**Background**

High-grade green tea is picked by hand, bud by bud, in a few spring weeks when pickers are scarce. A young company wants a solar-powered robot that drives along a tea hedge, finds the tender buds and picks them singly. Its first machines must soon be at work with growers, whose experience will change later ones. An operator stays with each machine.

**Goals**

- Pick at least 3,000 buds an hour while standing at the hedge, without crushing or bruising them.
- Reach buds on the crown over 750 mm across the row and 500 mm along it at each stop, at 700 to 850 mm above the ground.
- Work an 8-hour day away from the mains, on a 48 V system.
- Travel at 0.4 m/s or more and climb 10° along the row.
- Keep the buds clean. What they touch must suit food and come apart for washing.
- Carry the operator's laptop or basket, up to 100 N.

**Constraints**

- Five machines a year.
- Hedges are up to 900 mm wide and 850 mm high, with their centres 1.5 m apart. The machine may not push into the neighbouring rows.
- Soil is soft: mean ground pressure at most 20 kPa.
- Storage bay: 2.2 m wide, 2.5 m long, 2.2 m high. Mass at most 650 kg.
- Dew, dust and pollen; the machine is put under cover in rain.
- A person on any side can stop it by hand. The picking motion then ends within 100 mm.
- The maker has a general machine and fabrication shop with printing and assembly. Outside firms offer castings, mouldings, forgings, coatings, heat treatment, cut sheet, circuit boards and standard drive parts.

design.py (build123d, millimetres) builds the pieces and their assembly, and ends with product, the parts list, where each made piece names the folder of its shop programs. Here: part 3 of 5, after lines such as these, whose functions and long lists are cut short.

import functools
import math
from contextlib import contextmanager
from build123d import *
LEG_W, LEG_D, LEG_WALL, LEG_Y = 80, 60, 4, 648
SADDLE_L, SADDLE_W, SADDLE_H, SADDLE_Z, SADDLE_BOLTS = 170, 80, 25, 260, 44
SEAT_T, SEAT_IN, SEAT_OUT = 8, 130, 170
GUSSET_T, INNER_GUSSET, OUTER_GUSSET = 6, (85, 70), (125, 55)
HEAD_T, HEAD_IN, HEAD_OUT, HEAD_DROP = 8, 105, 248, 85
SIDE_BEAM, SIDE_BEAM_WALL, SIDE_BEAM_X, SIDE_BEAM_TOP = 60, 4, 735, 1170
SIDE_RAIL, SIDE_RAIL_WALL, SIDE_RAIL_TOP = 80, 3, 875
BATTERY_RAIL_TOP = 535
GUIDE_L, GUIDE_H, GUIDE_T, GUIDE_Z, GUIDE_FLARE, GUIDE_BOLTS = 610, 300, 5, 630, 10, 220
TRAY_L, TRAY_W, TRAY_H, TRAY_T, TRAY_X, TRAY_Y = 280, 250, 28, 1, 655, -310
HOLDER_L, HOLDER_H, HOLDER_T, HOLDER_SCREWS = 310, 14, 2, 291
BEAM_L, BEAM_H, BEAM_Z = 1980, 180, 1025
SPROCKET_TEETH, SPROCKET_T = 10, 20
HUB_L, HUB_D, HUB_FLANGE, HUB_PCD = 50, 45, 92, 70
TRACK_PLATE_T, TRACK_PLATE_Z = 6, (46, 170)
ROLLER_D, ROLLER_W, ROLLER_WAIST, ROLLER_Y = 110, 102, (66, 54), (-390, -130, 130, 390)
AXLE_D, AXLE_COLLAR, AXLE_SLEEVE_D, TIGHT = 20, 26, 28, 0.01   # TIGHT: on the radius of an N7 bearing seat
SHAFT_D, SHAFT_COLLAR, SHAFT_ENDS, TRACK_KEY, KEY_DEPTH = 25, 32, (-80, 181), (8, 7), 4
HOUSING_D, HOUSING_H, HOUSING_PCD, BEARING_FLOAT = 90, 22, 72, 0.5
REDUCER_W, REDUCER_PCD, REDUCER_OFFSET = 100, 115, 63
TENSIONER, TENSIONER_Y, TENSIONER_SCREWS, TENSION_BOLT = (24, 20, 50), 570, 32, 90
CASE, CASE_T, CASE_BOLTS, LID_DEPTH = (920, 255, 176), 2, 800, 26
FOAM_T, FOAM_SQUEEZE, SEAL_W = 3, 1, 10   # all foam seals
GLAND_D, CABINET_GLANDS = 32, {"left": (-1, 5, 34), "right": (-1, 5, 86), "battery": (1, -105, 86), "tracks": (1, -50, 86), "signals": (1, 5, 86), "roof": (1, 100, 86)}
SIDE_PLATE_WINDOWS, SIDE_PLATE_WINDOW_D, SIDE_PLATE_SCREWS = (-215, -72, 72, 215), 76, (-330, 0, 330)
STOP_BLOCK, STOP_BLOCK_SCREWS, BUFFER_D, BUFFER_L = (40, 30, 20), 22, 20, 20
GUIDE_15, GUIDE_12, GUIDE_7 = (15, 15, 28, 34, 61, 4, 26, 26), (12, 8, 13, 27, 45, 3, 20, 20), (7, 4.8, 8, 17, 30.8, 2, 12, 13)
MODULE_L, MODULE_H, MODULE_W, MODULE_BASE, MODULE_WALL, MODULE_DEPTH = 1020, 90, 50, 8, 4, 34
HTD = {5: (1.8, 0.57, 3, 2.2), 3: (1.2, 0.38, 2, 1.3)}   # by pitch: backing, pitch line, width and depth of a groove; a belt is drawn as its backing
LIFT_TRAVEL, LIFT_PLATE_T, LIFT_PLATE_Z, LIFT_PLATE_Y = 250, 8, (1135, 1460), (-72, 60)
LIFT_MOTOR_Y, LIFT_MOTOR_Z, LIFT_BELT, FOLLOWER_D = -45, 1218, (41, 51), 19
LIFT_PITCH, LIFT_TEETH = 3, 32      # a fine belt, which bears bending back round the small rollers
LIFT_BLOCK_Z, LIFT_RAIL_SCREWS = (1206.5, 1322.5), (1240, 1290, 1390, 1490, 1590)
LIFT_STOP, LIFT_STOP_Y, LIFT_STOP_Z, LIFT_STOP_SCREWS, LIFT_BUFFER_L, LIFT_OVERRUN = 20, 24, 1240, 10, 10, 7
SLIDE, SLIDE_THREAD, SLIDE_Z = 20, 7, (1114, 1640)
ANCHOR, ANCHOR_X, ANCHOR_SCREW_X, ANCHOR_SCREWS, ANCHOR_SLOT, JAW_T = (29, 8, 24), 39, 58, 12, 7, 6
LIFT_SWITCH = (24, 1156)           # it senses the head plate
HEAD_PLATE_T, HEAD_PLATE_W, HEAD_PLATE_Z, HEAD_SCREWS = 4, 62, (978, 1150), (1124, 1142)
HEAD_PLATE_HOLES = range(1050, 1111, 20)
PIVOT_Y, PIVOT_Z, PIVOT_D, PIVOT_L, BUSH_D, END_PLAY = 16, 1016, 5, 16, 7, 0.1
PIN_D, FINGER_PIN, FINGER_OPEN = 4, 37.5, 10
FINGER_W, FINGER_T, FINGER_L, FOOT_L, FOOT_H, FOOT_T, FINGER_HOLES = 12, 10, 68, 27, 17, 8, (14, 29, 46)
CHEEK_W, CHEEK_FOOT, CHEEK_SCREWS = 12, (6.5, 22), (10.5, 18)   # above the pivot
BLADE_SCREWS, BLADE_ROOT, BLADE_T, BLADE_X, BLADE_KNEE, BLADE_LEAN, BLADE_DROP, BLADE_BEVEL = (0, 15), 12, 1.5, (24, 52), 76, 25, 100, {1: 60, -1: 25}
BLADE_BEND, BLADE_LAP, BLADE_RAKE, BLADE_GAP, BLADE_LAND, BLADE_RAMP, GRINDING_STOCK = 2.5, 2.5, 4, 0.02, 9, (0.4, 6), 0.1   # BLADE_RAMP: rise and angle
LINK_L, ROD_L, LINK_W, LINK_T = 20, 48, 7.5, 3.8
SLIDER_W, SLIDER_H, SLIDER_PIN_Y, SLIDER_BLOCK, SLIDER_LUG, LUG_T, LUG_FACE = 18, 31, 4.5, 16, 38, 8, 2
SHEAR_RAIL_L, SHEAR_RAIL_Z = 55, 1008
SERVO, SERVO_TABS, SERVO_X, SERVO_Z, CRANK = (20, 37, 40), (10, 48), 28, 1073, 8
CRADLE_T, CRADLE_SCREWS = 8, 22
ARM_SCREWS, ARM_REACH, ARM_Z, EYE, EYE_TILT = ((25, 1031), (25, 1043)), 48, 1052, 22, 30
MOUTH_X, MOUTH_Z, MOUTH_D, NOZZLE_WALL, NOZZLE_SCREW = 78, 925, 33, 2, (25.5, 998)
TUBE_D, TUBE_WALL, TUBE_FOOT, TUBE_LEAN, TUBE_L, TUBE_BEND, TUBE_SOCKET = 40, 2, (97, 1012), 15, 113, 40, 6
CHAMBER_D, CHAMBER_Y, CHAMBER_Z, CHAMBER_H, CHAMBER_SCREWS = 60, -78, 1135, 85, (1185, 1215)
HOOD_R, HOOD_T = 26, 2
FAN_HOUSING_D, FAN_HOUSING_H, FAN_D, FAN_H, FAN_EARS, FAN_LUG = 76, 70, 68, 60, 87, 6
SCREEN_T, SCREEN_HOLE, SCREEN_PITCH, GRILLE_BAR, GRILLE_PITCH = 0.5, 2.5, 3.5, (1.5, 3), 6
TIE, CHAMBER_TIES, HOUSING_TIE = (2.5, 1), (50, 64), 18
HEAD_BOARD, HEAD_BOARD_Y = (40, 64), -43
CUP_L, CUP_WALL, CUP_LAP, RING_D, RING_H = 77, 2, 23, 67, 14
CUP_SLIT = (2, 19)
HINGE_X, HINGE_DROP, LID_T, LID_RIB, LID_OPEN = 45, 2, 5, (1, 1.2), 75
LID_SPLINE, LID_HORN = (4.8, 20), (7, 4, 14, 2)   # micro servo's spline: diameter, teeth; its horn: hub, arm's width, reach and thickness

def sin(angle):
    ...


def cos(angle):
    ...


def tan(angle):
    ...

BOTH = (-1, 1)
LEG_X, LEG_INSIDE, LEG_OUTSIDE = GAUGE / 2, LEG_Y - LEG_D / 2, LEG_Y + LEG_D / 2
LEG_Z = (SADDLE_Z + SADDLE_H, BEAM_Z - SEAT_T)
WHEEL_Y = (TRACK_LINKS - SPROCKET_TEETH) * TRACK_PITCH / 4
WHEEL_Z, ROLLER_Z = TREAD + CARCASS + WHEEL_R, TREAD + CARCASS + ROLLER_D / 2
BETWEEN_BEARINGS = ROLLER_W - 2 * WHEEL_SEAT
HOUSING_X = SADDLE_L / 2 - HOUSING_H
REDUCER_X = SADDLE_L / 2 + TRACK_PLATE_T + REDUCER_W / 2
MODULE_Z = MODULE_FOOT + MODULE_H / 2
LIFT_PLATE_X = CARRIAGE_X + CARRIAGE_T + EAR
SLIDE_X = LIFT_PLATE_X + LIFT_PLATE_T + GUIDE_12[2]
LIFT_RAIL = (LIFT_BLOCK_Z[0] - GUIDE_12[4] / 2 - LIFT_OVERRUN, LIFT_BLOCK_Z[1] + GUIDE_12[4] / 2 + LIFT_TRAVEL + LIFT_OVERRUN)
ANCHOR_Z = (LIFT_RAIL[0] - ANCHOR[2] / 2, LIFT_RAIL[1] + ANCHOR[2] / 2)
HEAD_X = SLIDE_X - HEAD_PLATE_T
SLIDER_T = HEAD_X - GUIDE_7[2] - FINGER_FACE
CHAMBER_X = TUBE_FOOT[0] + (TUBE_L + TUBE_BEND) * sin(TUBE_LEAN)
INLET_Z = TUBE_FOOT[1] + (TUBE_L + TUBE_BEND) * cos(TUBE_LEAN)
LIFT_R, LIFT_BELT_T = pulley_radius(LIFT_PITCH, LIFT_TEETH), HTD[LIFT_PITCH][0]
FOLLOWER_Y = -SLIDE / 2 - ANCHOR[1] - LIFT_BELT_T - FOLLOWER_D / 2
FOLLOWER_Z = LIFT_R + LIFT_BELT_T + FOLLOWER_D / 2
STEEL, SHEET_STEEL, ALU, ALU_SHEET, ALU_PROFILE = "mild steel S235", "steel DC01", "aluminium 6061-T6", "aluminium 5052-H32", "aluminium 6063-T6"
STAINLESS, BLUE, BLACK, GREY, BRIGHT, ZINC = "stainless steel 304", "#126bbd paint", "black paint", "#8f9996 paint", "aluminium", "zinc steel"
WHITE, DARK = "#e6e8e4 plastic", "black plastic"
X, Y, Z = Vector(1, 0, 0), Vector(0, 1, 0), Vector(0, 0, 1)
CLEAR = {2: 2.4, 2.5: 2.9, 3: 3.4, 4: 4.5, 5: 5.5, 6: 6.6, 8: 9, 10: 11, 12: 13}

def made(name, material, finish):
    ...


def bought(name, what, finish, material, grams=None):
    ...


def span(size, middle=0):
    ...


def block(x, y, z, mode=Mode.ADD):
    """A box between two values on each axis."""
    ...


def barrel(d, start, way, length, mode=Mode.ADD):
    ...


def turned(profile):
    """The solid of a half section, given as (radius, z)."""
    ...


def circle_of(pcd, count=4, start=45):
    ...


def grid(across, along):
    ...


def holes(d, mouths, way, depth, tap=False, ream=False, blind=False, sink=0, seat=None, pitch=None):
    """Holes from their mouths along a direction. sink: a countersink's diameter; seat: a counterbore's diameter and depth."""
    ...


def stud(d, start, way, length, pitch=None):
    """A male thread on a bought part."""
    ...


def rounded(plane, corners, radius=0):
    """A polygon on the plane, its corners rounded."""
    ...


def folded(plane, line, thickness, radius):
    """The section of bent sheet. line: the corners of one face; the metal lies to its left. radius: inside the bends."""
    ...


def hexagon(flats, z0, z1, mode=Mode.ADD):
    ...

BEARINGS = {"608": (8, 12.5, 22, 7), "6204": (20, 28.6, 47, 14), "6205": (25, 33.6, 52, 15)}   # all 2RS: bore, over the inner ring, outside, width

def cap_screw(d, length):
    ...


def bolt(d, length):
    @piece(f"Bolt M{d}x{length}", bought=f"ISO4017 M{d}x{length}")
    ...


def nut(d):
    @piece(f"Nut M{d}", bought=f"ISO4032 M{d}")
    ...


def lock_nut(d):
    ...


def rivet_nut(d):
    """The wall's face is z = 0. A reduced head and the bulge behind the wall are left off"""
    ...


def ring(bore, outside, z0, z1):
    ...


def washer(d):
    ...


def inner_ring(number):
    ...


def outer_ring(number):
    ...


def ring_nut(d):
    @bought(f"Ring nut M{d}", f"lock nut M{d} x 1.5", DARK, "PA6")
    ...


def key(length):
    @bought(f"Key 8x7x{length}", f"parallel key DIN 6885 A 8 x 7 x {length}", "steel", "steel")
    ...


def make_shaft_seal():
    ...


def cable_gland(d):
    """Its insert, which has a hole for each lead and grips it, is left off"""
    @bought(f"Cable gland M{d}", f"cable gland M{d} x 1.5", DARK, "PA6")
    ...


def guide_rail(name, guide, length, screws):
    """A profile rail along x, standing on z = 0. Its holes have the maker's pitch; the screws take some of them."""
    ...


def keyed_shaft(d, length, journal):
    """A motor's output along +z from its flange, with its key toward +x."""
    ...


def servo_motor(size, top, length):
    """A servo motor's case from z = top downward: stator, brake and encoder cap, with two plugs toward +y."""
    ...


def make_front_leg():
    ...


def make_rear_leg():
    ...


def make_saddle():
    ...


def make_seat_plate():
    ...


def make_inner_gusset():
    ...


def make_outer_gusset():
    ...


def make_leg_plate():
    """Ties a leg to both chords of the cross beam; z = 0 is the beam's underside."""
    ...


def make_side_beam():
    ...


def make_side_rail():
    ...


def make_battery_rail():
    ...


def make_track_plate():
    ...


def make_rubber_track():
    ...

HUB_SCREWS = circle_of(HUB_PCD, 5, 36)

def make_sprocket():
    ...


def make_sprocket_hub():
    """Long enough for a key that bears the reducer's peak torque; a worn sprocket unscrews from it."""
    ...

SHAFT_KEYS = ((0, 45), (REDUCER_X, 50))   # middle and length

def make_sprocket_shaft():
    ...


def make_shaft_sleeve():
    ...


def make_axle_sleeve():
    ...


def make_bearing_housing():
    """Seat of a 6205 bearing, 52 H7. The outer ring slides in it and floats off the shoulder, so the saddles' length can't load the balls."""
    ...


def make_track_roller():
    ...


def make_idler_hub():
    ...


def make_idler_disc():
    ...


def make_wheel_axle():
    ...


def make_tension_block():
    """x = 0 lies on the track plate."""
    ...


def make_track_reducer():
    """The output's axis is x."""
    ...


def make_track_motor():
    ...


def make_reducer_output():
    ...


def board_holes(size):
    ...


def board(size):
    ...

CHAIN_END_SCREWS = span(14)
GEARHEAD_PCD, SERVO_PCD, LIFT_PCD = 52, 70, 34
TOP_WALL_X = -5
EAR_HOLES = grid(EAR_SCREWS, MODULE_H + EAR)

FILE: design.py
# ---------------------------------------------------------------- lifts

LIFT_BLOCK_HOLES = [(y, z + dz) for z in LIFT_BLOCK_Z for y, dz in grid(GUIDE_12[6], GUIDE_12[7])]
FOLLOWERS = [(FOLLOWER_Y, z) for z in span(2 * FOLLOWER_Z, LIFT_MOTOR_Z)]
CHAIN_BRACKET_Y = 36
CHAIN_BRACKET_SCREWS = [(y, LIFT_PLATE_Z[1] - 22) for y in span(24, CHAIN_BRACKET_Y)]
LIFT_STOP_HOLES = [(LIFT_STOP_Y, z) for z in span(LIFT_STOP_SCREWS, LIFT_STOP_Z)]
LIFT_DOG_L = LIFT_STOP_Y + (BUFFER_D - SLIDE) / 2
LIFT_DOG_Z = span(LIFT_TRAVEL + 2 * (LIFT_STOP + LIFT_BUFFER_L), LIFT_STOP_Z + LIFT_TRAVEL / 2)
LIFT_DOG_HOLES = [z for middle in LIFT_DOG_Z for z in span(LIFT_STOP_SCREWS, middle)]


@made("Lift plate", ALU, BRIGHT)
def make_lift_plate():
    """z = 0 is the middle of the belt module."""
    (y0, y1), (z0, z1), t = LIFT_PLATE_Y, LIFT_PLATE_Z, LIFT_PLATE_T
    shoulder, chin = MODULE_Z + MODULE_H / 2 + 16, LIFT_MOTOR_Z - 42
    corners = [(y0, chin), (5, chin), (5, z0), (42, z0), (y1, chin + 50), (y1, z1), (12, z1), (12, shoulder), (y0, shoulder)]

    def on_face(places):
        return [(t / 2, y, z - MODULE_Z) for y, z in places]
    with BuildPart() as part:
        extrude(rounded(Plane.YZ, [(y, z - MODULE_Z) for y, z in corners], 4), amount=t / 2, both=True)
        holes(26.2, on_face([(LIFT_MOTOR_Y, LIFT_MOTOR_Z)]), -X, t)  # pilot of a 42 mm gearhead
        holes(28, on_face([(-42, MODULE_Z), (38, MODULE_Z)]), -X, t)
        holes(CLEAR[4], on_face([(LIFT_MOTOR_Y + y, LIFT_MOTOR_Z + z) for y, z in circle_of(LIFT_PCD)] + [(y, MODULE_Z + z) for y, z in EAR_HOLES]), -X, t)
        holes(CLEAR[3], on_face(LIFT_BLOCK_HOLES), -X, t)
        holes(CLEAR[5], on_face(LIFT_STOP_HOLES), -X, t)
        holes(8, on_face(FOLLOWERS), -X, t, tap=True)
        holes(4, on_face(CHAIN_BRACKET_SCREWS), -X, t, tap=True)
        holes(3, on_face([LIFT_SWITCH]), -X, t, tap=True)
    return part.part


@made("Lift stop", ALU, BRIGHT)
def make_lift_stop():
    """Stands on the lift plate, at x = 0, beside the slide, with a buffer above and one below"""
    with BuildPart() as part:
        block((0, GUIDE_12[2] + SLIDE), span(LIFT_STOP), span(LIFT_STOP))
        holes(5, [(0, 0, z) for z in span(LIFT_STOP_SCREWS)], X, 11, tap=True, blind=True)
        holes(6, [(GUIDE_12[2] + SLIDE / 2, 0, LIFT_STOP / 2)], -Z, LIFT_STOP, tap=True)
    return part.part


@made("Lift dog", ALU, BRIGHT)
def make_lift_dog():
    """Stands on the slide's flank, at y = 0, and meets a buffer at the end of the travel"""
    with BuildPart() as part:
        block(span(LIFT_STOP), (0, LIFT_DOG_L), span(LIFT_STOP))
        holes(CLEAR[5], [(0, 0, z) for z in span(LIFT_STOP_SCREWS)], Y, LIFT_DOG_L)
    return part.part


@made("Chain bracket", ALU_SHEET, BRIGHT)
def make_chain_bracket():
    """Carries the moving end of the carriage's cable chain; x = 0 lies on the lift plate, z = 0 is its top."""
    reach = LIFT_PLATE_X - TOP_WALL_X
    with BuildPart() as part:
        extrude(folded(Plane.XZ, [(0, -32), (0, 0), (-reach - 18, 0)], 3, 4), amount=22, both=True)
        holes(CLEAR[4], [(0, y, -22) for y in span(24)], -X, 3)
        holes(CLEAR[4], [(-reach, y, 0) for y in CHAIN_END_SCREWS], -Z, 3)
    return part.part


LIFT_GEARMOTOR = "servo 48 V 100 W with encoder and power-off brake on planetary gearbox 5:1"


@bought("Lift gearhead", LIFT_GEARMOTOR, "#b9b2a0 paint", "steel", 300)
def make_lift_gearhead():
    with BuildPart() as part:
        with BuildSketch():
            Rectangle(42, 42)
            chamfer(vertices(), 3)
        extrude(amount=-35)
        barrel(26, (0, 0, 0), Z, 2)
        barrel(12.1, (0, 0, 2), -Z, 22.05, Mode.SUBTRACT)
        holes(4, [(x, y, 0) for x, y in circle_of(LIFT_PCD)], -Z, 8, tap=True)
    return part.part


@bought("Lift motor", LIFT_GEARMOTOR, BLACK, "steel", 620)
def make_lift_motor():
    with BuildPart() as part:
        servo_motor(42, -35, 95)
    return part.part


@bought("Lift gear shaft", LIFT_GEARMOTOR, "steel", "steel")
def make_lift_gear_shaft():
    return keyed_shaft(10, 25, 12)


CAM_FOLLOWER = "track roller 19 x 12 on a short stud M8 x 8, sealed needle bearing"


@bought("Roller stud", CAM_FOLLOWER, "steel", "steel")
def make_roller_stud():
    with BuildPart() as part:
        add(turned([(0, 0), (7.5, 0), (7.5, 3), (5, 3), (5, 15), (7, 15), (7, 16), (0, 16)]))
        stud(8, (0, 0, 0), -Z, LIFT_PLATE_T)
        hexagon(4, 12, 16, Mode.SUBTRACT)
    return part.part


@bought("Belt roller", CAM_FOLLOWER, "steel", "steel")
def make_belt_roller():
    return ring(10.06, FOLLOWER_D, 3.1, 14.9)


LIFT_BELT_W, LIFT_BELT_X = LIFT_BELT[1] - LIFT_BELT[0], sum(LIFT_BELT) / 2


@bought("Lift belt", "open timing belt HTD 3M-10", "black rubber", "rubber CR")
def make_lift_belt():
    """Anchored at both ends of the slide and looped round the pulley, whose axis is x; drawn as it lies with the slide raised."""
    e, ends = FOLLOWER_Y - LIFT_MOTOR_Y, (ANCHOR_Z[0] - 11 - LIFT_MOTOR_Z, ANCHOR_Z[1] + 11 - LIFT_MOTOR_Z)
    with BuildPart() as part:
        with BuildSketch(Plane.YZ):
            with BuildLine():
                for depth in (0, LIFT_BELT_T):
                    r, bend = LIFT_R + depth, FOLLOWER_D / 2 + LIFT_BELT_T - depth
                    ThreePointArc((0, r), (-r, 0), (0, -r))
                    for side, end in zip(BOTH, ends):
                        Line((0, side * r), (e, side * r))
                        ThreePointArc((e, side * r), (e + bend * sin(45), side * (FOLLOWER_Z - bend * cos(45))), (e + bend, side * FOLLOWER_Z))
                        Line((e + bend, side * FOLLOWER_Z), (e + bend, end))
                for end in ends:
                    Line((e + FOLLOWER_D / 2, end), (e + FOLLOWER_D / 2 + LIFT_BELT_T, end))
            make_face()
        extrude(amount=LIFT_BELT_W / 2, both=True)
    return part.part


make_lift_rail = guide_rail("Lift rail", GUIDE_12, LIFT_RAIL[1] - LIFT_RAIL[0], [z - sum(LIFT_RAIL) / 2 for z in LIFT_RAIL_SCREWS])
ANCHOR_HOLES = [z for middle in ANCHOR_Z for z in span(ANCHOR_SCREWS, middle)]


@made("Lift slide", ALU, BRIGHT)
def make_lift_slide():
    middle, half = sum(SLIDE_Z) / 2, SLIDE / 2
    with BuildPart() as part:
        Box(SLIDE, SLIDE, SLIDE_Z[1] - SLIDE_Z[0])
        holes(3, [(-half, 0, z - middle) for z in LIFT_RAIL_SCREWS], X, SLIDE_THREAD, tap=True, blind=True)
        holes(4, [(-half, 0, z - middle) for z in HEAD_SCREWS], X, SLIDE_THREAD, tap=True, blind=True)
        holes(4, [(half, 0, z - middle) for z in CHAMBER_SCREWS], -X, SLIDE_THREAD, tap=True, blind=True)
        holes(5, [(0, half, z - middle) for z in LIFT_DOG_HOLES], -Y, SLIDE, tap=True)
        for side in BOTH:           # either flank may take the belt anchors
            holes(4, [(ANCHOR_SCREW_X - SLIDE_X - half, side * half, z - middle) for z in ANCHOR_HOLES], Y * -side, SLIDE_THREAD, tap=True, blind=True)
    return part.part


JAW_REBATE = LIFT_BELT[1] + 1 - ANCHOR_X
ANCHOR_GROOVE, ANCHOR_GROOVES = JAW_REBATE + 1, [LIFT_PITCH * k for k in range(-3, 4)]


@made("Belt anchor", ALU, BRIGHT)
def make_belt_anchor():
    """Grooved to seven of the belt's teeth. The slots of both anchors together tension the belt by more than a pitch.
    z = 0 lies on the slide."""
    length, t, height = ANCHOR
    with BuildPart() as part:
        block((0, length), span(height), (0, t))
        with BuildSketch(Plane.XY.offset(t)):
            with Locations([(0, y) for y in ANCHOR_GROOVES]):
                SlotOverall(2 * ANCHOR_GROOVE, HTD[LIFT_PITCH][2])
        extrude(amount=-HTD[LIFT_PITCH][3], mode=Mode.SUBTRACT)
        with BuildSketch():
            with Locations([(ANCHOR_SCREW_X - ANCHOR_X, y) for y in span(ANCHOR_SCREWS)]):
                SlotOverall(ANCHOR_SLOT, CLEAR[4], rotation=90)
        extrude(amount=t, mode=Mode.SUBTRACT)
    return part.part


@made("Belt jaw", ALU, BRIGHT)
def make_belt_jaw():
    """Presses the belt into the anchor's grooves; its rebate faces +z."""
    length, _, height = ANCHOR
    with BuildPart() as part:
        block((0, length), span(height), (0, -JAW_T))
        block((0, JAW_REBATE), span(height), (0, -LIFT_BELT_T), Mode.SUBTRACT)
        holes(CLEAR[4], [(ANCHOR_SCREW_X - ANCHOR_X, y, 0) for y in span(ANCHOR_SCREWS)], -Z, JAW_T)
    return part.part


# ---------------------------------------------------------------- shears

SERVO_TOP, SERVO_SHAFT = 9, 10      # y of the servo's face; its shaft from the lower end
CRADLE_Y, SERVO_MIDDLE = SERVO_TOP + 11.5 + CRADLE_T / 2, SERVO_Z - SERVO_SHAFT + SERVO[2] / 2
SHEAR_RAIL_SCREWS = span(SHEAR_RAIL_L - 10)


@made("Head plate", ALU, BRIGHT)
def make_head_plate():
    """x = 0 carries the shear; z = 0 is the height of the fingers' pivots."""
    t = HEAD_PLATE_T

    def on_face(places):
        return [(0, y, z - PIVOT_Z) for y, z in places]
    with BuildPart() as part:
        with BuildSketch(Plane.YZ):
            with Locations((0, sum(HEAD_PLATE_Z) / 2 - PIVOT_Z)):
                RectangleRounded(HEAD_PLATE_W, HEAD_PLATE_Z[1] - HEAD_PLATE_Z[0], 5)
        extrude(amount=t)
        holes(16, on_face([(-16, z) for z in HEAD_PLATE_HOLES]), X, t)
        holes(CLEAR[4], on_face([(0, z) for z in HEAD_SCREWS]), X, t)
        holes(CLEAR[3], on_face([(CRADLE_Y, z) for z in span(CRADLE_SCREWS, SERVO_MIDDLE)] + [(y, PIVOT_Z + z) for y in span(2 * PIVOT_Y) for z in CHEEK_SCREWS]), X, t)
        holes(PIVOT_D - 1, on_face([(y, PIVOT_Z) for y in span(2 * PIVOT_Y)]), X, t, tap=True)
        holes(3, on_face([*((y, NOZZLE_SCREW[1]) for y in span(2 * NOZZLE_SCREW[0])), *ARM_SCREWS]), X, t, tap=True)
        holes(2, on_face([(0, SHEAR_RAIL_Z + z) for z in SHEAR_RAIL_SCREWS]), X, t, tap=True)
    return part.part


make_shear_rail = guide_rail("Shear rail", GUIDE_7, SHEAR_RAIL_L, SHEAR_RAIL_SCREWS)


def finger_outline():
    half, top, instep = FINGER_W / 2, FINGER_T / 2, FOOT_H - FINGER_L
    with BuildSketch(Plane.XZ) as outline:
        Polygon((-half, top), (-half, -FINGER_L), (FOOT_L - half, -FINGER_L), (FOOT_L - half, instep), (half, instep), (half, top), align=None)
        fillet(outline.vertices().sort_by_distance((half, instep, 0))[0], 3.5)
    return outline.sketch

@made("Finger", ALU, BRIGHT)
def make_finger():
    """Hangs from its pivot, the x axis; the foot reaches toward +x. A blade is pushed up against the shoulder on either flank, which sets its height."""
    half = FINGER_W / 2
    with BuildPart() as part:
        extrude(finger_outline(), amount=FINGER_T / 2, both=True)
        for side in BOTH:
            block((-half, FOOT_L - half), (side * FOOT_T / 2, side * FINGER_T / 2), (-FINGER_L, BLADE_ROOT - FINGER_L), Mode.SUBTRACT)
        holes(6, [(0, FINGER_T / 2, -z) for z in FINGER_HOLES], -Y, FINGER_T)
        holes(4, [(x, FOOT_T / 2, BLADE_ROOT / 2 - FINGER_L) for x in BLADE_SCREWS], -Y, FOOT_T, tap=True)
        holes(BUSH_D, [(-half, 0, 0)], X, FINGER_W, ream=True)
        holes(3, [(-half, 0, -FINGER_PIN)], X, 5, tap=True, blind=True)
    return part.part


@bought("Pivot bush", "PTFE-lined plain bush 5 x 7 x 12", "bronze", "bronze")
def make_pivot_bush():
    """Takes the finger's tilting load along its whole width"""
    return ring(PIVOT_D, BUSH_D + 2 * TIGHT, *span(FINGER_W))


CHEEK_H = PIVOT_L - END_PLAY
CHEEK_EAR = CHEEK_H - FINGER_W - 2 * END_PLAY


@made("Pivot cheek", ALU, BRIGHT)
def make_pivot_cheek():
    """Reaches over a finger and carries the outer end of its pivot, the z axis. The foot lies on the head plate at the top of z."""
    low, high = -CHEEK_W / 2, CHEEK_FOOT[1]
    with BuildPart() as part:
        with BuildSketch():
            with Locations((0, (low + high) / 2)):
                RectangleRounded(CHEEK_W, high - low, 2)
        extrude(amount=CHEEK_H)
        block(span(CHEEK_W), (low, CHEEK_FOOT[0]), (CHEEK_EAR, CHEEK_H), Mode.SUBTRACT)
        holes(PIVOT_D, [(0, 0, CHEEK_EAR)], -Z, CHEEK_EAR, ream=True)
        holes(3, [(0, y, CHEEK_H) for y in CHEEK_SCREWS], -Z, 7, tap=True, blind=True)
    return part.part


BLADE_TOP = BLADE_ROOT - FINGER_L


def blade_face(side):
    """z of the ground face along which one lip wipes over the other. side: 1 the upper blade, -1 the lower."""
    return side * BLADE_GAP / 2 - BLADE_DROP


def blade_edge(side, x):
    """y of the edge. Both pass the middle by the lap; the upper is raked, so that they cross at the heel first, like scissors."""
    return -side * (PIVOT_Y + BLADE_LAP + (BLADE_X[1] - x) * tan(BLADE_RAKE) * (side > 0))


def blade_blank(side):
    """In its finger's coordinates, on the flank toward side * y, with stock on the lip and on the top edge."""
    low, (x0, x1) = blade_face(side) - side * GRINDING_STOCK - BLADE_T * (side < 0), BLADE_X
    flank, top, foot = FOOT_T / 2 + BLADE_T, BLADE_TOP + GRINDING_STOCK, -FINGER_L
    line = [(blade_edge(side, x0) - side, low), (side * (flank - (-BLADE_KNEE - low) * tan(BLADE_LEAN)), low), (side * flank, -BLADE_KNEE), (side * flank, top)]
    outline = [(-5, top), (x0 - 2, top), (x1, foot + 3), (x1, low - 1), (x0, low - 1), (x0, foot - 4), (x0 - 16, foot), (-5, foot)]
    slant = Plane((0, side * flank, -BLADE_KNEE), x_dir=X, z_dir=(0, side * cos(BLADE_LEAN), -sin(BLADE_LEAN)))
    with BuildPart() as part:
        extrude(folded(Plane.YZ.offset(-5), line[::side], BLADE_T, BLADE_BEND), amount=x1 + 5, dir=X)
        extrude(rounded(Plane.XZ, outline), amount=30, both=True, mode=Mode.INTERSECT)
        extrude(rounded(Plane.XY, [(0, blade_edge(side, 0)), (x1, blade_edge(side, x1)), (x1, -side * 30), (0, -side * 30)]), amount=BLADE_DROP + 5, dir=-Z, mode=Mode.SUBTRACT)
        with BuildSketch(slant):    # slits let air through to the nozzle while the blades are shut
            with Locations(((x0 + x1) / 2, side * 13.5)):
                with GridLocations(4, 0, 6, 1):
                    SlotOverall(13, BLADE_T, rotation=90)
        extrude(amount=2, both=True, mode=Mode.SUBTRACT)
        holes(CLEAR[4], [(x, side * flank, foot + BLADE_ROOT / 2) for x in BLADE_SCREWS], Y * -side, BLADE_T)
    return part.part


def blade(side):
    """Bevelled on the face that looks away from the other blade: the lower is a knife, the upper its counter-blade.
    A ramp under the upper heel leads it onto the lower lip, so that the edges can't butt; the bevels then press the lips together."""
    keen, (x0, x1) = blade_face(side), BLADE_X
    heel, tip = (Vector(x, blade_edge(side, x), keen) for x in (x0 - 1, x1 + 1))
    across = Plane(heel, x_dir=Z.cross(tip - heel), z_dir=tip - heel)
    with BuildPart() as part:
        add(blade_blank(side))
        block((-5, x1), span(FINGER_T + 2), (BLADE_TOP, BLADE_TOP + GRINDING_STOCK), Mode.SUBTRACT)
        land = (heel.Y, 0) if side > 0 else span(2 * BLADE_LAND, heel.Y)
        block(BLADE_X, land, (keen, keen - side * GRINDING_STOCK), Mode.SUBTRACT)
        extrude(rounded(across, [(0, 0), (side * BLADE_T / tan(BLADE_BEVEL[side]), side * BLADE_T), (-side, side * BLADE_T), (-side, 0)]), amount=(tip - heel).length, dir=tip - heel, mode=Mode.SUBTRACT)
        if side > 0:
            rise, angle = BLADE_RAMP
            extrude(rounded(Plane.XZ, [(x0, keen), (x0 + rise / tan(angle), keen), (x0, keen + rise)]), amount=30, both=True, mode=Mode.SUBTRACT)
    return part.part


@made("Upper blade", "stainless steel 420", "stainless steel")
def make_upper_blade():
    return blade(1)


@made("Lower blade", "stainless steel 420", "blackened steel")
def make_lower_blade():
    return blade(-1)


def link(length):
    with BuildPart() as part:
        with BuildSketch():
            with Locations((length / 2, 0)):
                SlotCenterToCenter(length, LINK_W)
        extrude(amount=LINK_T / 2, both=True)
        holes(PIN_D, [(x, 0, LINK_T / 2) for x in (0, length)], -Z, LINK_T, ream=True)
    return part.part


@made("Shear link", ALU, BRIGHT)
def make_shear_link():
    return link(LINK_L)


@made("Shear rod", ALU, BRIGHT)
def make_shear_rod():
    return link(ROD_L)


SLIDER_HOLES = [(x, SLIDER_BLOCK + y) for x, y in grid(GUIDE_7[6], GUIDE_7[7])]


@made("Shear slider", ALU, BRIGHT)
def make_shear_slider():
    """Lies on its guide block at z = 0; y runs up from the links' pins. The lug stands to one side, so that the rod pulls over the rail."""
    half, top = SLIDER_W / 2, SLIDER_LUG + 5
    with BuildPart() as part:
        with BuildSketch() as outline:
            Polygon((-half + 4, -5), (half - 4, -5), (half, -1), (half, SLIDER_H), (-LUG_FACE, SLIDER_H), (-LUG_FACE, top), (-half, top), (-half, -1), align=None)
            fillet(outline.vertices().sort_by_distance((-LUG_FACE, SLIDER_H, 0))[0], 2.2)
            with Locations((0, SLIDER_BLOCK)):
                RectangleRounded(6, 20, 2.2, mode=Mode.SUBTRACT)
        extrude(amount=LUG_T)
        block(span(SLIDER_W), (-5, SLIDER_LUG - 5), (SLIDER_T, LUG_T), Mode.SUBTRACT)
        holes(3, [(x, 0, SLIDER_T) for x in span(2 * SLIDER_PIN_Y)], -Z, SLIDER_T, tap=True)
        holes(CLEAR[2], [(x, y, SLIDER_T) for x, y in SLIDER_HOLES], -Z, SLIDER_T)
        holes(3, [(-LUG_FACE, SLIDER_LUG, LUG_T / 2)], -X, half - LUG_FACE, tap=True)
    return part.part


SHEAR_SERVO = "splash-proof metal-geared hobby servo 40 x 20, two ball races, 6 V, 2.5 N m, 25-tooth spline with horn"
SHEAR_RATED = 1                     # N m that it bears cut after cut
SERVO_HOLES = grid(*SERVO_TABS)


@bought("Shear servo", SHEAR_SERVO, DARK, "PA6", 62)
def make_shear_servo():
    """y = 0 is the face with the shaft, which points to -y; z = 0 the middle of the case."""
    with BuildPart() as part:
        block(span(SERVO[0]), (0, SERVO[1]), span(SERVO[2]))
        fillet(part.edges().filter_by(Axis.Y), 1.5)
        block(span(SERVO[0] - 1), (9, 11.5), span(SERVO_TABS[1] + 7))
        barrel(6.06, (0, 0, SERVO_SHAFT - SERVO[2] / 2), Y, 8.05, Mode.SUBTRACT)
        holes(CLEAR[3], [(x, 9, z) for x, z in SERVO_HOLES], Y, 2.5)
    return part.part


HORN_FACE = SERVO_TOP - LUG_FACE


@bought("Servo horn", SHEAR_SERVO, BRIGHT, "aluminium")
def make_servo_horn():
    with BuildPart() as part:
        barrel(6, (0, 0, -8), Z, 12)
        with BuildSketch(Plane.XY.offset(HORN_FACE)):
            with Locations((CRANK / 2, 0)):
                SlotCenterToCenter(CRANK, 7)
            Circle(4.2)
        extrude(amount=-4)
        holes(3, [(CRANK, 0, HORN_FACE)], -Z, 4, tap=True)
    return part.part


@made("Servo cradle", ALU, BRIGHT)
def make_servo_cradle():
    """x = 0 is the servo's middle."""
    foot, half = HEAD_X - SERVO_X, SERVO[0] / 2
    with BuildPart() as part:
        with BuildSketch(Plane.XZ):
            with Locations(((foot - half) / 2, 0)):
                RectangleRounded(foot + half, SERVO_TABS[1] + 10, 1)
            Rectangle(SERVO[0] + 0.4, SERVO[2] + 0.4, mode=Mode.SUBTRACT)
        extrude(amount=CRADLE_T / 2, both=True)
        holes(3, [(x, -CRADLE_T / 2, z) for x, z in SERVO_HOLES], Y, CRADLE_T, tap=True)
        holes(3, [(foot, 0, z) for z in span(CRADLE_SCREWS)], -X, foot - half - 0.2, tap=True)
    return part.part


ARM_T, ARM_FOOT_Z = 2, sum(z for _, z in ARM_SCREWS) / 2
ARM_Y = HEAD_PLATE_W / 2 + ARM_T    # its inner face
EYE_SCREWS = [(-ARM_REACH + s * sin(EYE_TILT), ARM_Z - ARM_FOOT_Z - s * cos(EYE_TILT)) for s in span(14)]


@made("Camera arm", ALU_SHEET, BRIGHT)
def make_camera_arm():
    """Screwed to the back of the head plate and bent round its edge; x = 0 is the plate's face."""
    side, rise, back = ARM_Y + ARM_T, ARM_Z - ARM_FOOT_Z, HEAD_PLATE_T + ARM_T
    with BuildPart() as part:
        extrude(folded(Plane.XY, [(back, ARM_SCREWS[0][0] - 5), (back, side), (-ARM_REACH - 12, side)], ARM_T, ARM_T), amount=40, both=True)
        outline = [(back + 1, -11), (back + 1, 11), (-10, 11), (-ARM_REACH, rise + 13), (-ARM_REACH - 11, rise + 13), (-ARM_REACH - 11, rise), (-ARM_REACH, rise - 13), (-10, -11)]
        extrude(rounded(Plane.XZ, outline), amount=40, both=True, mode=Mode.INTERSECT)
        holes(CLEAR[3], [(back, y, z - ARM_FOOT_Z) for y, z in ARM_SCREWS], -X, ARM_T)
        holes(CLEAR[3], [(x, side, z) for x, z in EYE_SCREWS], -Y, ARM_T)
    return part.part


@bought("Head camera", "miniature USB camera 5 V 1 W", DARK, "ABS")
def make_head_camera():
    """Screwed on by the face y = 0; looks along +z."""
    with BuildPart() as part:
        block(span(EYE), (0, -EYE), span(EYE))
        barrel(13, (0, -EYE / 2, EYE / 2), Z, 7)
        holes(3, [(0, 0, z) for z in span(14)], -Y, 6, tap=True)
    return part.part


# ---------------------------------------------------------------- suction

TUBE_WAY = Vector(sin(TUBE_LEAN), 0, cos(TUBE_LEAN))
TUBE_START = Vector(TUBE_FOOT[0], 0, TUBE_FOOT[1])
MOUTH = Vector(MOUTH_X, 0, MOUTH_Z)
SOCKET_WALL = 2.4


def funnel(wall):
    """The nozzle from its mouth to the tube, thickened by the wall."""
    foot = TUBE_START - MOUTH
    rows = [(Vector(0, 0, 0 if wall else -1), Z, MOUTH_D), (Vector(2.5, 0, 36), Z, MOUTH_D), (foot - TUBE_WAY * 22, TUBE_WAY, TUBE_D - 4 + wall), (foot, TUBE_WAY, TUBE_D - 2 * TUBE_WALL + 2.5 * wall)]
    return Solid.make_loft([Wire.make_circle(d / 2 + wall, Plane(at, x_dir=Y, z_dir=way)) for at, way, d in rows])


@made("Nozzle", "resin", WHITE)
def make_nozzle():
    """The origin is the middle of the mouth. Its flanks are cut back to clear the shut blades."""
    foot, back, height = TUBE_START - MOUTH, SLIDE_X - MOUTH_X, NOZZLE_SCREW[1] - MOUTH_Z
    knee = PIVOT_Z - BLADE_KNEE - MOUTH_Z
    with BuildPart() as part:
        add(funnel(NOZZLE_WALL))
        barrel(TUBE_D + 2 * SOCKET_WALL + 0.6, foot - TUBE_WAY * 2, TUBE_WAY, TUBE_SOCKET + 4)
        with BuildSketch(Plane.YZ.offset(back)):
            with Locations((0, height)):
                RectangleRounded(HEAD_PLATE_W - 2, 24, 4)
        extrude(amount=3)
        extrude(rounded(Plane.XZ, [(back + 1, height + 12), (back + 1, height - 12), (0, 42), (12, height + 12)]), amount=8, both=True)
        add(funnel(0), mode=Mode.SUBTRACT)
        barrel(TUBE_D + 0.2, foot, TUBE_WAY, 30, Mode.SUBTRACT)
        for side in BOTH:
            flank = PIVOT_Y + FOOT_T / 2 - 1.4
            corners = [(side * flank, knee), (side * (flank - (knee + 1) * tan(BLADE_LEAN)), -1), (side * 30, -1), (side * 30, knee)]
            extrude(rounded(Plane.YZ, corners), amount=25, both=True, mode=Mode.SUBTRACT)
        holes(CLEAR[3], [(back + 3, y, height) for y in span(2 * NOZZLE_SCREW[0])], -X, 3)
    return part.part


@made("Suction bend", "resin", "clear")
def make_suction_bend():
    """Rises along z and turns toward -y."""
    top = TUBE_L + TUBE_BEND
    with BuildPart() as part:
        with BuildLine():
            FilletPolyline((0, 0, 0), (0, 0, top), (0, -TUBE_BEND - TUBE_SOCKET, top), radius=TUBE_BEND)
        with BuildSketch():
            Circle(TUBE_D / 2)
            Circle(TUBE_D / 2 - TUBE_WALL, mode=Mode.SUBTRACT)
        sweep()
    return part.part


def fan_ears(z0, z1):
    with BuildSketch(Plane.XY.offset(z0)) as ears:
        SlotCenterToCenter(FAN_EARS, 9)
        Circle(FAN_HOUSING_D / 2 - 1, mode=Mode.SUBTRACT)
    extrude(ears.sketch, amount=z1 - z0)


def chamber(side):
    """About z, with the cup's spigot below z = 0, the inlet toward +y and a ribbed bracket toward -side * x.
    A hood over the inlet throws the buds down into the still air of the cup; the air alone turns back up behind it."""
    r, big, spigot = CHAMBER_D / 2, FAN_HOUSING_D / 2, CHAMBER_D / 2 - CUP_WALL - 0.1
    inlet, mouth = Vector(0, 0, INLET_Z - CHAMBER_Z), -CHAMBER_Y - TUBE_BEND
    back = side * (SLIDE_X + SLIDE - CHAMBER_X)
    room = [(0, -CUP_LAP), (spigot - 2, -CUP_LAP), (spigot - 2, 0), (r - 2.5, 4), (r - 2.5, CHAMBER_H - 16), (FAN_D / 2 - 2, CHAMBER_H - 4), (FAN_D / 2 - 2, CHAMBER_H), (0, CHAMBER_H)]
    roof, skirt = inlet.Z + TUBE_D / 2, inlet.Z - TUBE_D / 2
    with BuildPart() as hood:
        extrude(folded(Plane.YZ, [(-HOOD_T, skirt), (-HOOD_T, roof), (r, roof)], HOOD_T, HOOD_R), amount=r, both=True)
        barrel(CHAMBER_D - 3, (0, 0, 0), Z, CHAMBER_H, Mode.INTERSECT)
    with BuildPart() as part:
        block((back, -side * 20), (-18, -15), (4, 63))
        block((-side * r, 0), (-18, -15), span(TIE[0] + 1, CHAMBER_TIES[0] + TIE[0] / 2), Mode.SUBTRACT)   # way for a cable tie
        add(turned([(0, -CUP_LAP), (spigot, -CUP_LAP), (spigot, 0), (r, 0), (r, CHAMBER_H - 18), (big, CHAMBER_H - 4), (big, CHAMBER_H), (0, CHAMBER_H)]))
        barrel(TUBE_D + 2 * SOCKET_WALL, inlet, Y, mouth)
        block((back, back + side * 4), (-18, SLIDE / 2 - CHAMBER_Y), (4, CHAMBER_SCREWS[1] - CHAMBER_Z + 8))
        for z in (4, 32, 60):
            extrude(rounded(Plane.XY.offset(z), [(back + side, -18), (-side * 20, -18), (-side * 24, 14), (back + side * 6, 62), (back + side, 62)]), amount=3, dir=Z)
        fan_ears(CHAMBER_H - 10, CHAMBER_H)
        add(turned(room), mode=Mode.SUBTRACT)
        barrel(TUBE_D - 2 * TUBE_WALL, inlet, Y, mouth, Mode.SUBTRACT)
        add(hood.part)
        barrel(TUBE_D + 0.2, inlet + Y * mouth, -Y, TUBE_SOCKET, Mode.SUBTRACT)
        holes(CLEAR[4], [(back, -CHAMBER_Y, z - CHAMBER_Z) for z in CHAMBER_SCREWS], X * side, 4)
        holes(2.3, [(x, 0, CHAMBER_H) for x in span(FAN_EARS)], -Z, 10)
    return part.part


@made("Left chamber", "resin", WHITE)
def make_left_chamber():
    return chamber(1)


@made("Right chamber", "resin", WHITE)
def make_right_chamber():
    return chamber(-1)


@made("Screen", STAINLESS, "stainless steel")
def make_screen():
    """Keeps the buds out of the fan. The fan idles between picks, and what clings here falls"""
    with BuildPart() as part:
        with BuildSketch():
            Circle(FAN_D / 2)
            with Locations([place for place in HexLocations(SCREEN_PITCH / 2, 21, 19).local_locations if place.position.length < FAN_D / 2 - 4]):
                Circle(SCREEN_HOLE / 2, mode=Mode.SUBTRACT)
        extrude(amount=SCREEN_T)
    return part.part


HEAD_BOARD_Z = FAN_HOUSING_H / 2


@made("Fan housing", "PA12", WHITE)
def make_fan_housing():
    """Its lip presses fan and screen down on the chamber, through a foam ring; a grille keeps fingers and twigs out."""
    seat = SCREEN_T + FAN_H + FOAM_T - FOAM_SQUEEZE
    with BuildPart() as part:
        barrel(FAN_HOUSING_D, (0, 0, 0), Z, FAN_HOUSING_H)
        fillet(part.edges().group_by(Axis.Z)[-1], 5)
        fan_ears(0, 3)
        for x, z in board_holes(HEAD_BOARD):
            barrel(7, (x, HEAD_BOARD_Y, HEAD_BOARD_Z + z), Y, 14)
        add(turned([(0, 0), (FAN_D / 2 + 0.25, 0), (FAN_D / 2 + 0.25, seat), (FAN_D / 2 - 3, seat), (FAN_D / 2 - 3, FAN_HOUSING_H), (0, FAN_HOUSING_H)]), mode=Mode.SUBTRACT)
        with BuildSketch(Plane.XY.offset(FAN_HOUSING_H)):
            with GridLocations(GRILLE_PITCH, 0, 11, 1):
                Rectangle(GRILLE_BAR[0], FAN_D)
            Rectangle(FAN_D, GRILLE_BAR[0])
            Circle(FAN_D / 2 - 2, mode=Mode.INTERSECT)
        extrude(amount=-GRILLE_BAR[1])
        block(span(FAN_LUG + 0.4), (0, FAN_D / 2 + 1.8), (0, 14), Mode.SUBTRACT)  # keys the duct
        holes(3.2, [(x, 0, 3) for x in span(FAN_EARS)], -Z, 3)
        holes(2.3, [(x, HEAD_BOARD_Y, HEAD_BOARD_Z + z) for x, z in board_holes(HEAD_BOARD)], Y, 8.5)
    return part.part


@made("Fan seal", "foam", "white rubber")
def make_fan_seal():
    return ring(FAN_D - 6, FAN_D, 0, FOAM_T)


@made("Head board", "FR4", "green plastic")
def make_head_board():
    return board(HEAD_BOARD)


FAN = "brushless fan motor in 64 mm duct, 24 V 60 W with PWM input"


@bought("Fan duct", FAN, DARK, "PA6", 110)
def make_fan_duct():
    with BuildPart() as part:
        add(ring(FAN_D - 4, FAN_D, 0, FAN_H))
        barrel(28, (0, 0, 24), Z, FAN_H - 24)
        block(span(FAN_LUG), (FAN_D / 2 - 1, FAN_D / 2 + 1.5), (0, 12))
        block(span(FAN_D - 2), span(1.5), (30, FAN_H))
        block(span(1.5), span(FAN_D - 2), (30, FAN_H))
        barrel(4.06, (0, 0, 24), Z, 15.05, Mode.SUBTRACT)
    return part.part


@bought("Impeller", FAN, DARK, "PA6")
def make_impeller():
    with BuildPart() as part:
        add(turned([(0, 3), (8, 4), (14, 9), (14, 23.5), (2, 23.5), (2, 39), (0, 39)]))
        with Locations([Rot(0, 0, 360 * k / 7) * Pos(21.5, 0, 16) * Rot(40, 0, 0) for k in range(7)]):
            Box(18, 13, 1.2)
    return part.part


@made("Cup", "copolyester", "clear")
def make_cup():
    """Slit at the top, so that the hose clamps draw it tight on the chamber's spigot, which backs the slits."""
    with BuildPart() as part:
        add(ring(CHAMBER_D - 2 * CUP_WALL, CHAMBER_D, 0, CUP_L))
        block(span(CHAMBER_D), span(CUP_SLIT[0]), (CUP_L - CUP_SLIT[1], CUP_L), Mode.SUBTRACT)
    return part.part


@bought("Hose clamp", "hose clamp 60 mm, band 6", "black paint", "steel")
def make_hose_clamp():
    with BuildPart() as part:
        add(ring(CHAMBER_D, CHAMBER_D + 2.4, 0, 6))
        block(span(14), (-CHAMBER_D / 2 - 0.6, -CHAMBER_D / 2 - 7), (0, 6))
    return part.part


def cable_tie(d):
    """Drawn tight round a tube about z, its head toward -y."""
    width, t = TIE

    @bought(f"Cable tie {d}", f"cable tie {width} x {50 * math.ceil(math.pi * d / 50 + 0.5)}", DARK, "PA6")
    def make():
        with BuildPart() as part:
            add(ring(d, d + 2 * t, 0, width))
            block(span(2 * width), (-(d + t) / 2, -d / 2 - 4 * t), span(width + 2 * t, width / 2))
        return part.part
    return make


KNUCKLE_D, KNUCKLE_W, LID_SERVO_Y, LID_SERVO_WALL, LID_SERVO_SCREWS = 11, 12, 10, (10, 17), (-8.5, 19.5)


@made("Lid ring", "resin", WHITE)
def make_lid_ring():
    """Glued on the cup's rim; it carries the hinge's ear and the servo's frame. A narrow rib under z = 0 sinks into the lid's foam."""
    ear, root = -KNUCKLE_W / 2 - 0.4, RING_D / 2 - 8
    with BuildPart() as part:
        barrel(RING_D, (0, 0, 0), Z, RING_H)
        block((root, HINGE_X + 4.5), (ear - 4, ear), (0, RING_H - 3))
        block(span(9, HINGE_X), (ear - 4, ear), (-HINGE_DROP, 1))
        barrel(9, (HINGE_X, ear, -HINGE_DROP), -Y, 4)
        block((root, HINGE_X), LID_SERVO_WALL, (0, RING_H))
        block(span(16.5, HINGE_X), LID_SERVO_WALL, (-HINGE_DROP - 8, 20.5 - HINGE_DROP))
        block(span(7, HINGE_X), LID_SERVO_WALL, (-HINGE_DROP - 11, 22.5 - HINGE_DROP))
        block(span(12.4, HINGE_X), LID_SERVO_WALL, (-HINGE_DROP - 6.1, 17.1 - HINGE_DROP), Mode.SUBTRACT)
        add(turned([(0, 0), (CHAMBER_D / 2 - CUP_WALL, 0), (CHAMBER_D / 2 - CUP_WALL, 4), (CHAMBER_D / 2 + 0.1, 4), (CHAMBER_D / 2 + 0.1, RING_H), (0, RING_H)]), mode=Mode.SUBTRACT)
        add(ring(CHAMBER_D - 2 * CUP_WALL, CHAMBER_D - 2 * (CUP_WALL - LID_RIB[0]), -LID_RIB[1], 0))
        holes(3.3, [(HINGE_X, ear, -HINGE_DROP)], -Y, 4)
        holes(1.7, [(HINGE_X, LID_SERVO_WALL[1], z - HINGE_DROP) for z in LID_SERVO_SCREWS], -Y, LID_SERVO_WALL[1] - LID_SERVO_WALL[0])
    return part.part


LID_TOP = FOAM_SQUEEZE - FOAM_T - LID_RIB[1]


def horn_outline(y, play=0):
    """The lid servo's horn about the hinge's axis, its arm hanging down."""
    hub, width, reach, _ = LID_HORN
    with BuildSketch(Plane.XZ.offset(-y)) as outline:
        Circle(hub / 2 + play)
        with Locations((0, -reach / 2)):
            SlotCenterToCenter(reach, width + 2 * play, rotation=90)
    return outline.sketch


def spline_outline(y):
    d, teeth = LID_SPLINE
    return rounded(Plane.XZ.offset(-y), [circle_of(d - 0.5 * (k % 2), 2 * teeth, 0)[k] for k in range(2 * teeth)])


@made("Lid", "resin", WHITE)
def make_lid():
    """In the ring's coordinates. The servo's horn lies in a pocket of the tab below the hinge."""
    hinge = Vector(HINGE_X, 0, -HINGE_DROP)
    with BuildPart() as part:
        barrel(RING_D, (0, 0, LID_TOP), -Z, LID_T)
        chamfer(part.edges().group_by(Axis.Z)[0], 1)
        block((RING_D / 2 - 4, HINGE_X), span(KNUCKLE_W), (LID_TOP - LID_T, LID_TOP))
        barrel(KNUCKLE_D, hinge - Y * KNUCKLE_W / 2, Y, KNUCKLE_W)
        block(span(8, HINGE_X), span(KNUCKLE_W), (-HINGE_DROP, -24))
        barrel(3.1, hinge - Y * KNUCKLE_W / 2, Y, 5.6, Mode.SUBTRACT)
        extrude(Pos(hinge) * horn_outline(KNUCKLE_W / 2, 0.05), amount=LID_HORN[3], dir=-Y, mode=Mode.SUBTRACT)
    return part.part


@made("Lid gasket", "foam", "white rubber")
def make_lid_gasket():
    """Extra soft food-grade silicone sponge: about 4 N shut it on the rib."""
    return ring(CHAMBER_D - 6, RING_D - 2, 0, FOAM_T)


LID_SERVO = "splash-proof metal-geared micro servo 23 x 12, 6 V, 0.35 N m, 20-tooth spline 4.8"
SPLINE_Y = (KNUCKLE_W / 2, LID_SERVO_Y - 0.5)


@bought("Lid servo", LID_SERVO, DARK, "PA6", 14)
def make_lid_servo():
    """On the hinge's axis, y."""
    with BuildPart() as part:
        block(span(12), (LID_SERVO_Y, LID_SERVO_Y + 24), (-5.9, 16.9))
        block(span(12), (LID_SERVO_WALL[1], LID_SERVO_WALL[1] + 2.5), (-10.7, 21.7))
        barrel(5.86, (0, LID_SERVO_Y, 0), Y, 6.05, Mode.SUBTRACT)
        holes(2.3, [(0, LID_SERVO_WALL[1], z) for z in LID_SERVO_SCREWS], Y, 2.5)
    return part.part


@bought("Lid servo shaft", LID_SERVO, "brass", "brass")
def make_lid_servo_shaft():
    with BuildPart() as part:
        barrel(5.8, (0, SPLINE_Y[1], 0), Y, LID_SERVO_Y + 6 - SPLINE_Y[1])
        extrude(spline_outline(SPLINE_Y[0]), amount=SPLINE_Y[1] - SPLINE_Y[0], dir=Y)
    return part.part


@bought("Lid horn", "single-arm horn for micro servos, 20-tooth spline 4.8", WHITE, "PA6")
def make_lid_horn():
    """Shut in between lid and servo, so it needs no centre screw"""
    with BuildPart() as part:
        extrude(horn_outline(SPLINE_Y[0]), amount=LID_HORN[3], dir=-Y)
        barrel(LID_HORN[0], (0, SPLINE_Y[0], 0), Y, SPLINE_Y[1] - SPLINE_Y[0])
        extrude(spline_outline(SPLINE_Y[0]), amount=SPLINE_Y[1] - SPLINE_Y[0], dir=Y, mode=Mode.SUBTRACT)
    return part.part


# ---------------------------------------------------------------- putting it together

PLACES, BODIES, JOINS, JOINTS, STOPS, LOOPS, COUPLES, DRIVES, TOOLS, WHEELS = {}, {"frame": []}, [], [], [], [], [], [], [], []
ORDER = []
open_steps, open_unit = [ORDER], []


def at(point, z=Z, x=None):
    """A place whose own z axis points along z."""
    return Plane(point, x_dir=x or (Y if abs(Vector(z).X) > 0.99 else Vector(z).cross(X).cross(z)), z_dir=z).location


def xyz(vector):
    return [round(v, 4) + 0 for v in vector]


class Frame:
    """Where a sub-assembly stands, and the body that carries it. A mirrored frame turns x round."""

    def __init__(self, origin=Location(), mirrored=False, body="frame"):
        self.origin, self.mirrored, self.body = origin, mirrored, body

    def point(self, point):
        x, y, z = Vector(point)
        return (self.origin * Pos(-x if self.mirrored else x, y, z)).position

    def way(self, way):
        return self.point(way) - self.origin.position

    def on(self, body):
        return Frame(self.origin, self.mirrored, body)

    def shifted(self, point):
        return Frame(Location(self.point(point), self.origin.orientation), self.mirrored, self.body)

    def turned(self, point):
        """For sub-assemblies that are the same on both sides: turned half round in place of mirrored."""
        return Frame(Pos(self.point(point)) * Rot(0, 0, 180 * self.mirrored), False, self.body)

    def put(self, make, places, way=Z, travel=100, even="X", **how):
        """Fits one copy or a list of them, as one step. even: the piece's own axis across which it is symmetric."""
        names = []
        for place in places if isinstance(places, list) else [places]:
            plane = Plane(place if isinstance(place, Location) else Pos(place))
            x, z = (self.way(d) * (-1 if self.mirrored and even == axis else 1) for d, axis in ((plane.x_dir, "X"), (plane.z_dir, "Z")))
            PLACES.setdefault(make.title, []).append(Plane(self.point(plane.origin), x, z).location)
            names.append(f"{make.title}-{len(PLACES[make.title])}")
        BODIES.setdefault(self.body, []).extend(names)
        if open_unit:
            open_unit[-1].extend(names)
        else:
            open_steps[-1].append({"put": list(names), **(how or {"from": xyz(self.way(way)), "travel": travel})})
        return names if isinstance(places, list) else names[0]

    def screws(self, make, points, head, deep=0):
        """Screws whose heads bear at the points and face along head. deep: how far they lie in a recess."""
        return self.put(make, [at(point, head) for point in points], head, make.length + 3 + deep)

    @contextmanager
    def unit(self, way, travel=100):
        """The parts of one bought unit go in together."""
        open_unit.append([])
        yield
        open_steps[-1].append({"put": open_unit.pop(), "from": xyz(self.way(way)), "travel": travel})

    @contextmanager
    def group(self, name, way, travel, first=()):
        """Built aside, then fitted as one. first: the moves that free it from its place before it can leave along way."""
        open_steps.append([])
        yield
        steps = open_steps.pop()
        how = {"path": [xyz(self.way(move)) for move in (*first, way * travel)]} if first else {"from": xyz(self.way(way)), "travel": travel}
        open_steps[-1] += [{"group": name, "steps": steps}, {"put": ["@" + name], **how}]

    def joint(self, name, kind, point, axis, **more):
        """A new body of that name on this frame's body; gives its frame."""
        axis = self.way(axis) * (-1 if self.mirrored and kind == "hinge" else 1)
        JOINTS.append({"name": name, "type": kind, "on": self.body, "moves": name, "at": xyz(self.point(point)), "axis": xyz(axis), **more})
        return self.on(name)


def join(how, first, *others):
    JOINS.extend([first, other, how] for other in others)


def bearing(number, place, way, inner, outer):
    """Gives the names of its inner and outer ring."""
    with inner.unit(way, 40):
        return inner.put(inner_ring(number), place), outer.put(outer_ring(number), place)


def gland(frame, point, out):
    frame.put(cable_gland(GLAND_D), at(point, out), out, 20)
    frame.put(ring_nut(GLAND_D), at(Vector(point) - out * CASE_T, -out), -out, 15)


def rivet_nuts(f, d, wall, points, out):
    """Set after coating, in a wall too thin to tap."""
    join("crimp", wall, *f.put(rivet_nut(d), [at(point, out) for point in points], out, 20))


def lock_nuts(f, d, points, out):
    f.put(lock_nut(d), [at(point, out) for point in points], out, 20)


WORLD = Frame()
SIDES = {"left": -1, "right": 1}


def side_frame_of(side, x):
    """x inward, from the place that lies x out on that side."""
    return Frame(Pos(SIDES[side] * x, 0, 0), side == "right")


def fit_wheel(f, name, y, z, idler):
    """A roller or the idler, on its axle between the track plates."""
    wheel, middle = f.joint(name, "hinge", (0, y, z), X), Vector(0, y, z)
    with f.group(name, -X, 200):
        hub = tyre = wheel.put(make_idler_hub if idler else make_track_roller, at(middle, X))
        if idler:
            tyre = wheel.put(make_idler_disc, at(middle, X), X, 80)
            join("weld", hub, tyre)
        axle = f.put(make_wheel_axle, at(middle, X), X, 160)
        for out in (X, -X):
            rings = bearing("6204", at(middle + out * BETWEEN_BEARINGS / 2, out), out, f, wheel)
            join("press", hub, rings[1], wheel.put(make_shaft_seal, at(middle + out * (ROLLER_W / 2 - 7), out), out, 60))
            f.put(make_axle_sleeve, at(middle + out * (BETWEEN_BEARINGS / 2 + BEARINGS["6204"][3]), out), out, 60)
    return name, tyre


def fit_track_plate(f, out, shaft):
    """A plate with its bearing and its tension screw; out is the way it faces."""
    inside, outside, axis = out * SADDLE_L / 2, out * (SADDLE_L / 2 + TRACK_PLATE_T), Vector(0, -WHEEL_Y, WHEEL_Z)
    f.put(make_track_plate, (inside + outside) / 2)
    f.put(make_bearing_housing, at(axis + out * HOUSING_X, out), -out, 40)
    f.screws(cap_screw(8, 20), [outside + axis + Vector(0, y, z) for y, z in circle_of(HOUSING_PCD, start=0)], out)
    rings = bearing("6205", at(axis + out * HOUSING_X, out), -out, shaft, f)
    f.put(make_tension_block, at(inside + Vector(0, TENSIONER_Y, WHEEL_Z), Z, out), -out, 40, "Y")
    f.screws(cap_screw(6, 16), [outside + Vector(0, TENSIONER_Y, z) for z in span(TENSIONER_SCREWS, WHEEL_Z)], out)
    push = inside - out * TENSIONER[0] / 2 + Z * WHEEL_Z
    f.put(nut(10), at(push + Y * (TENSIONER_Y - TENSIONER[1] / 2), -Y), -Y, 20)
    f.screws(bolt(10, TENSION_BOLT), [push + Y * (WHEEL_Y - AXLE_SLEEVE_D / 2 - TENSION_BOLT)], -Y)
    return rings[0]


def bolt_axles(f, out):
    outside = out * (SADDLE_L / 2 + TRACK_PLATE_T)
    f.put(washer(10), at(outside + Vector(0, WHEEL_Y, WHEEL_Z), out), out, 20)
    f.screws(bolt(10, 25), [outside + Vector(0, y, ROLLER_Z) for y in ROLLER_Y] + [outside + out * 2 + Vector(0, WHEEL_Y, WHEEL_Z)], out)


def fit_track(f, side):
    name, axis = f"{side} track", Vector(0, -WHEEL_Y, WHEEL_Z)
    shaft = f.joint(name, "hinge", axis, X)
    seats = [fit_track_plate(f, X, shaft)]
    spindle = shaft.put(make_sprocket_shaft, at(axis, X, Z), -X, 200, "Y")
    for middle, length in SHAFT_KEYS:
        join("press", spindle, shaft.put(key(length), at(axis + Vector(middle, 0, SHAFT_D / 2 - KEY_DEPTH), Z), Z, 20))
    with f.unit(X, 120):
        reducer = f.put(make_track_reducer, axis + X * REDUCER_X)
        f.put(make_track_motor, at(axis + Vector(REDUCER_X, REDUCER_OFFSET, 75), -Z, X))   # its plugs trail
        output = shaft.put(make_reducer_output, at(axis + X * REDUCER_X, X, Z), even="Y")
    f.screws(cap_screw(8, 16), [axis + Vector(SADDLE_L / 2, y, z) for y, z in circle_of(REDUCER_PCD)], -X)
    shaft.put(make_sprocket_hub, at(axis, X, Z), -X, 120, "Y")
    sprocket = shaft.put(make_sprocket, at(axis, X, Z), -X, 120, "Y")
    shaft.screws(cap_screw(10, 30), [axis + Vector(-SPROCKET_T / 2, y, z) for z, y in HUB_SCREWS], -X)
    shaft.put(make_shaft_sleeve, at(axis - X * HUB_L / 2, -X), -X, 100)
    wheels = [fit_wheel(f, f"{side} roller {k + 1}", y, ROLLER_Z, False) for k, y in enumerate(ROLLER_Y)] + [fit_wheel(f, f"{side} idler", WHEEL_Y, WHEEL_Z, True)]
    bolt_axles(f, X)
    track = f.put(make_rubber_track, (0, 0, WHEEL_Z), in_place="wound")
    with f.group(f"{side} outer track plate", -X, 100):
        seats.append(fit_track_plate(f, -X, shaft))
    join("press", spindle, *seats)
    bolt_axles(f, -X)
    COUPLES.extend({"follows": wheel, "drive": name, "between": [tyre, sprocket], "belt": track} for wheel, tyre in wheels)
    WHEELS.append([name, sprocket])
    DRIVES.append({"joint": name, "by": [reducer, output], "rated": 100, "peak": 200, "speed": 285, "brake": True})

def weld_side_frame(f):
    """MIG fillets all round, in a jig; then the whole frame is coated."""
    legs, plates = [], []
    rails = [f.put(make_battery_rail, (0, 0, BATTERY_RAIL_TOP - SIDE_RAIL / 2))]
    for end, make in ((-1, make_rear_leg), (1, make_front_leg)):
        y = end * LEG_Y
        legs.append(f.put(make, (0, y, sum(LEG_Z) / 2), Y * end))
        seat = f.put(make_seat_plate, ((SEAT_IN - SEAT_OUT) / 2, y, BEAM_Z - SEAT_T / 2))
        join("weld", legs[-1], rails[0], seat, f.put(make_saddle, (0, y, SADDLE_Z + SADDLE_H / 2), -Z))
        for make, out in ((make_inner_gusset, X), (make_outer_gusset, -X)):
            join("weld", f.put(make, at(out * LEG_W / 2 + Vector(0, end * (LEG_OUTSIDE - 2 * LEG_WALL - GUSSET_T / 2), LEG_Z[1]), Z, out), Y * end, even="Y"), legs[-1], seat)
        plates.append(f.put(make_leg_plate, (0, end * (LEG_INSIDE - HEAD_T / 2), BEAM_Z), Y * -end, even="Y"))
        join("weld", legs[-1], plates[-1])
    rail = f.put(make_side_rail, (0, 0, SIDE_RAIL_TOP - SIDE_RAIL / 2), -X)
    beam = f.put(make_side_beam, (LEG_X - SIDE_BEAM_X, 0, SIDE_BEAM_TOP - SIDE_BEAM / 2), Z, 150)
    join("weld", rail, *legs)
    join("weld", beam, *plates)
    rivet_nuts(f, 8, legs[1], [(0, LEG_OUTSIDE, z) for z in span(GUIDE_BOLTS, GUIDE_Z)], Y)
    rivet_nuts(f, 8, beam, [(LEG_X - SIDE_BEAM_X, y, SIDE_BEAM_TOP) for y in SIDE_PLATE_SCREWS], Z)
    rivet_nuts(f, 5, rail, [(0, y, SIDE_RAIL_TOP) for y in span(HOLDER_SCREWS, TRAY_Y)], Z)
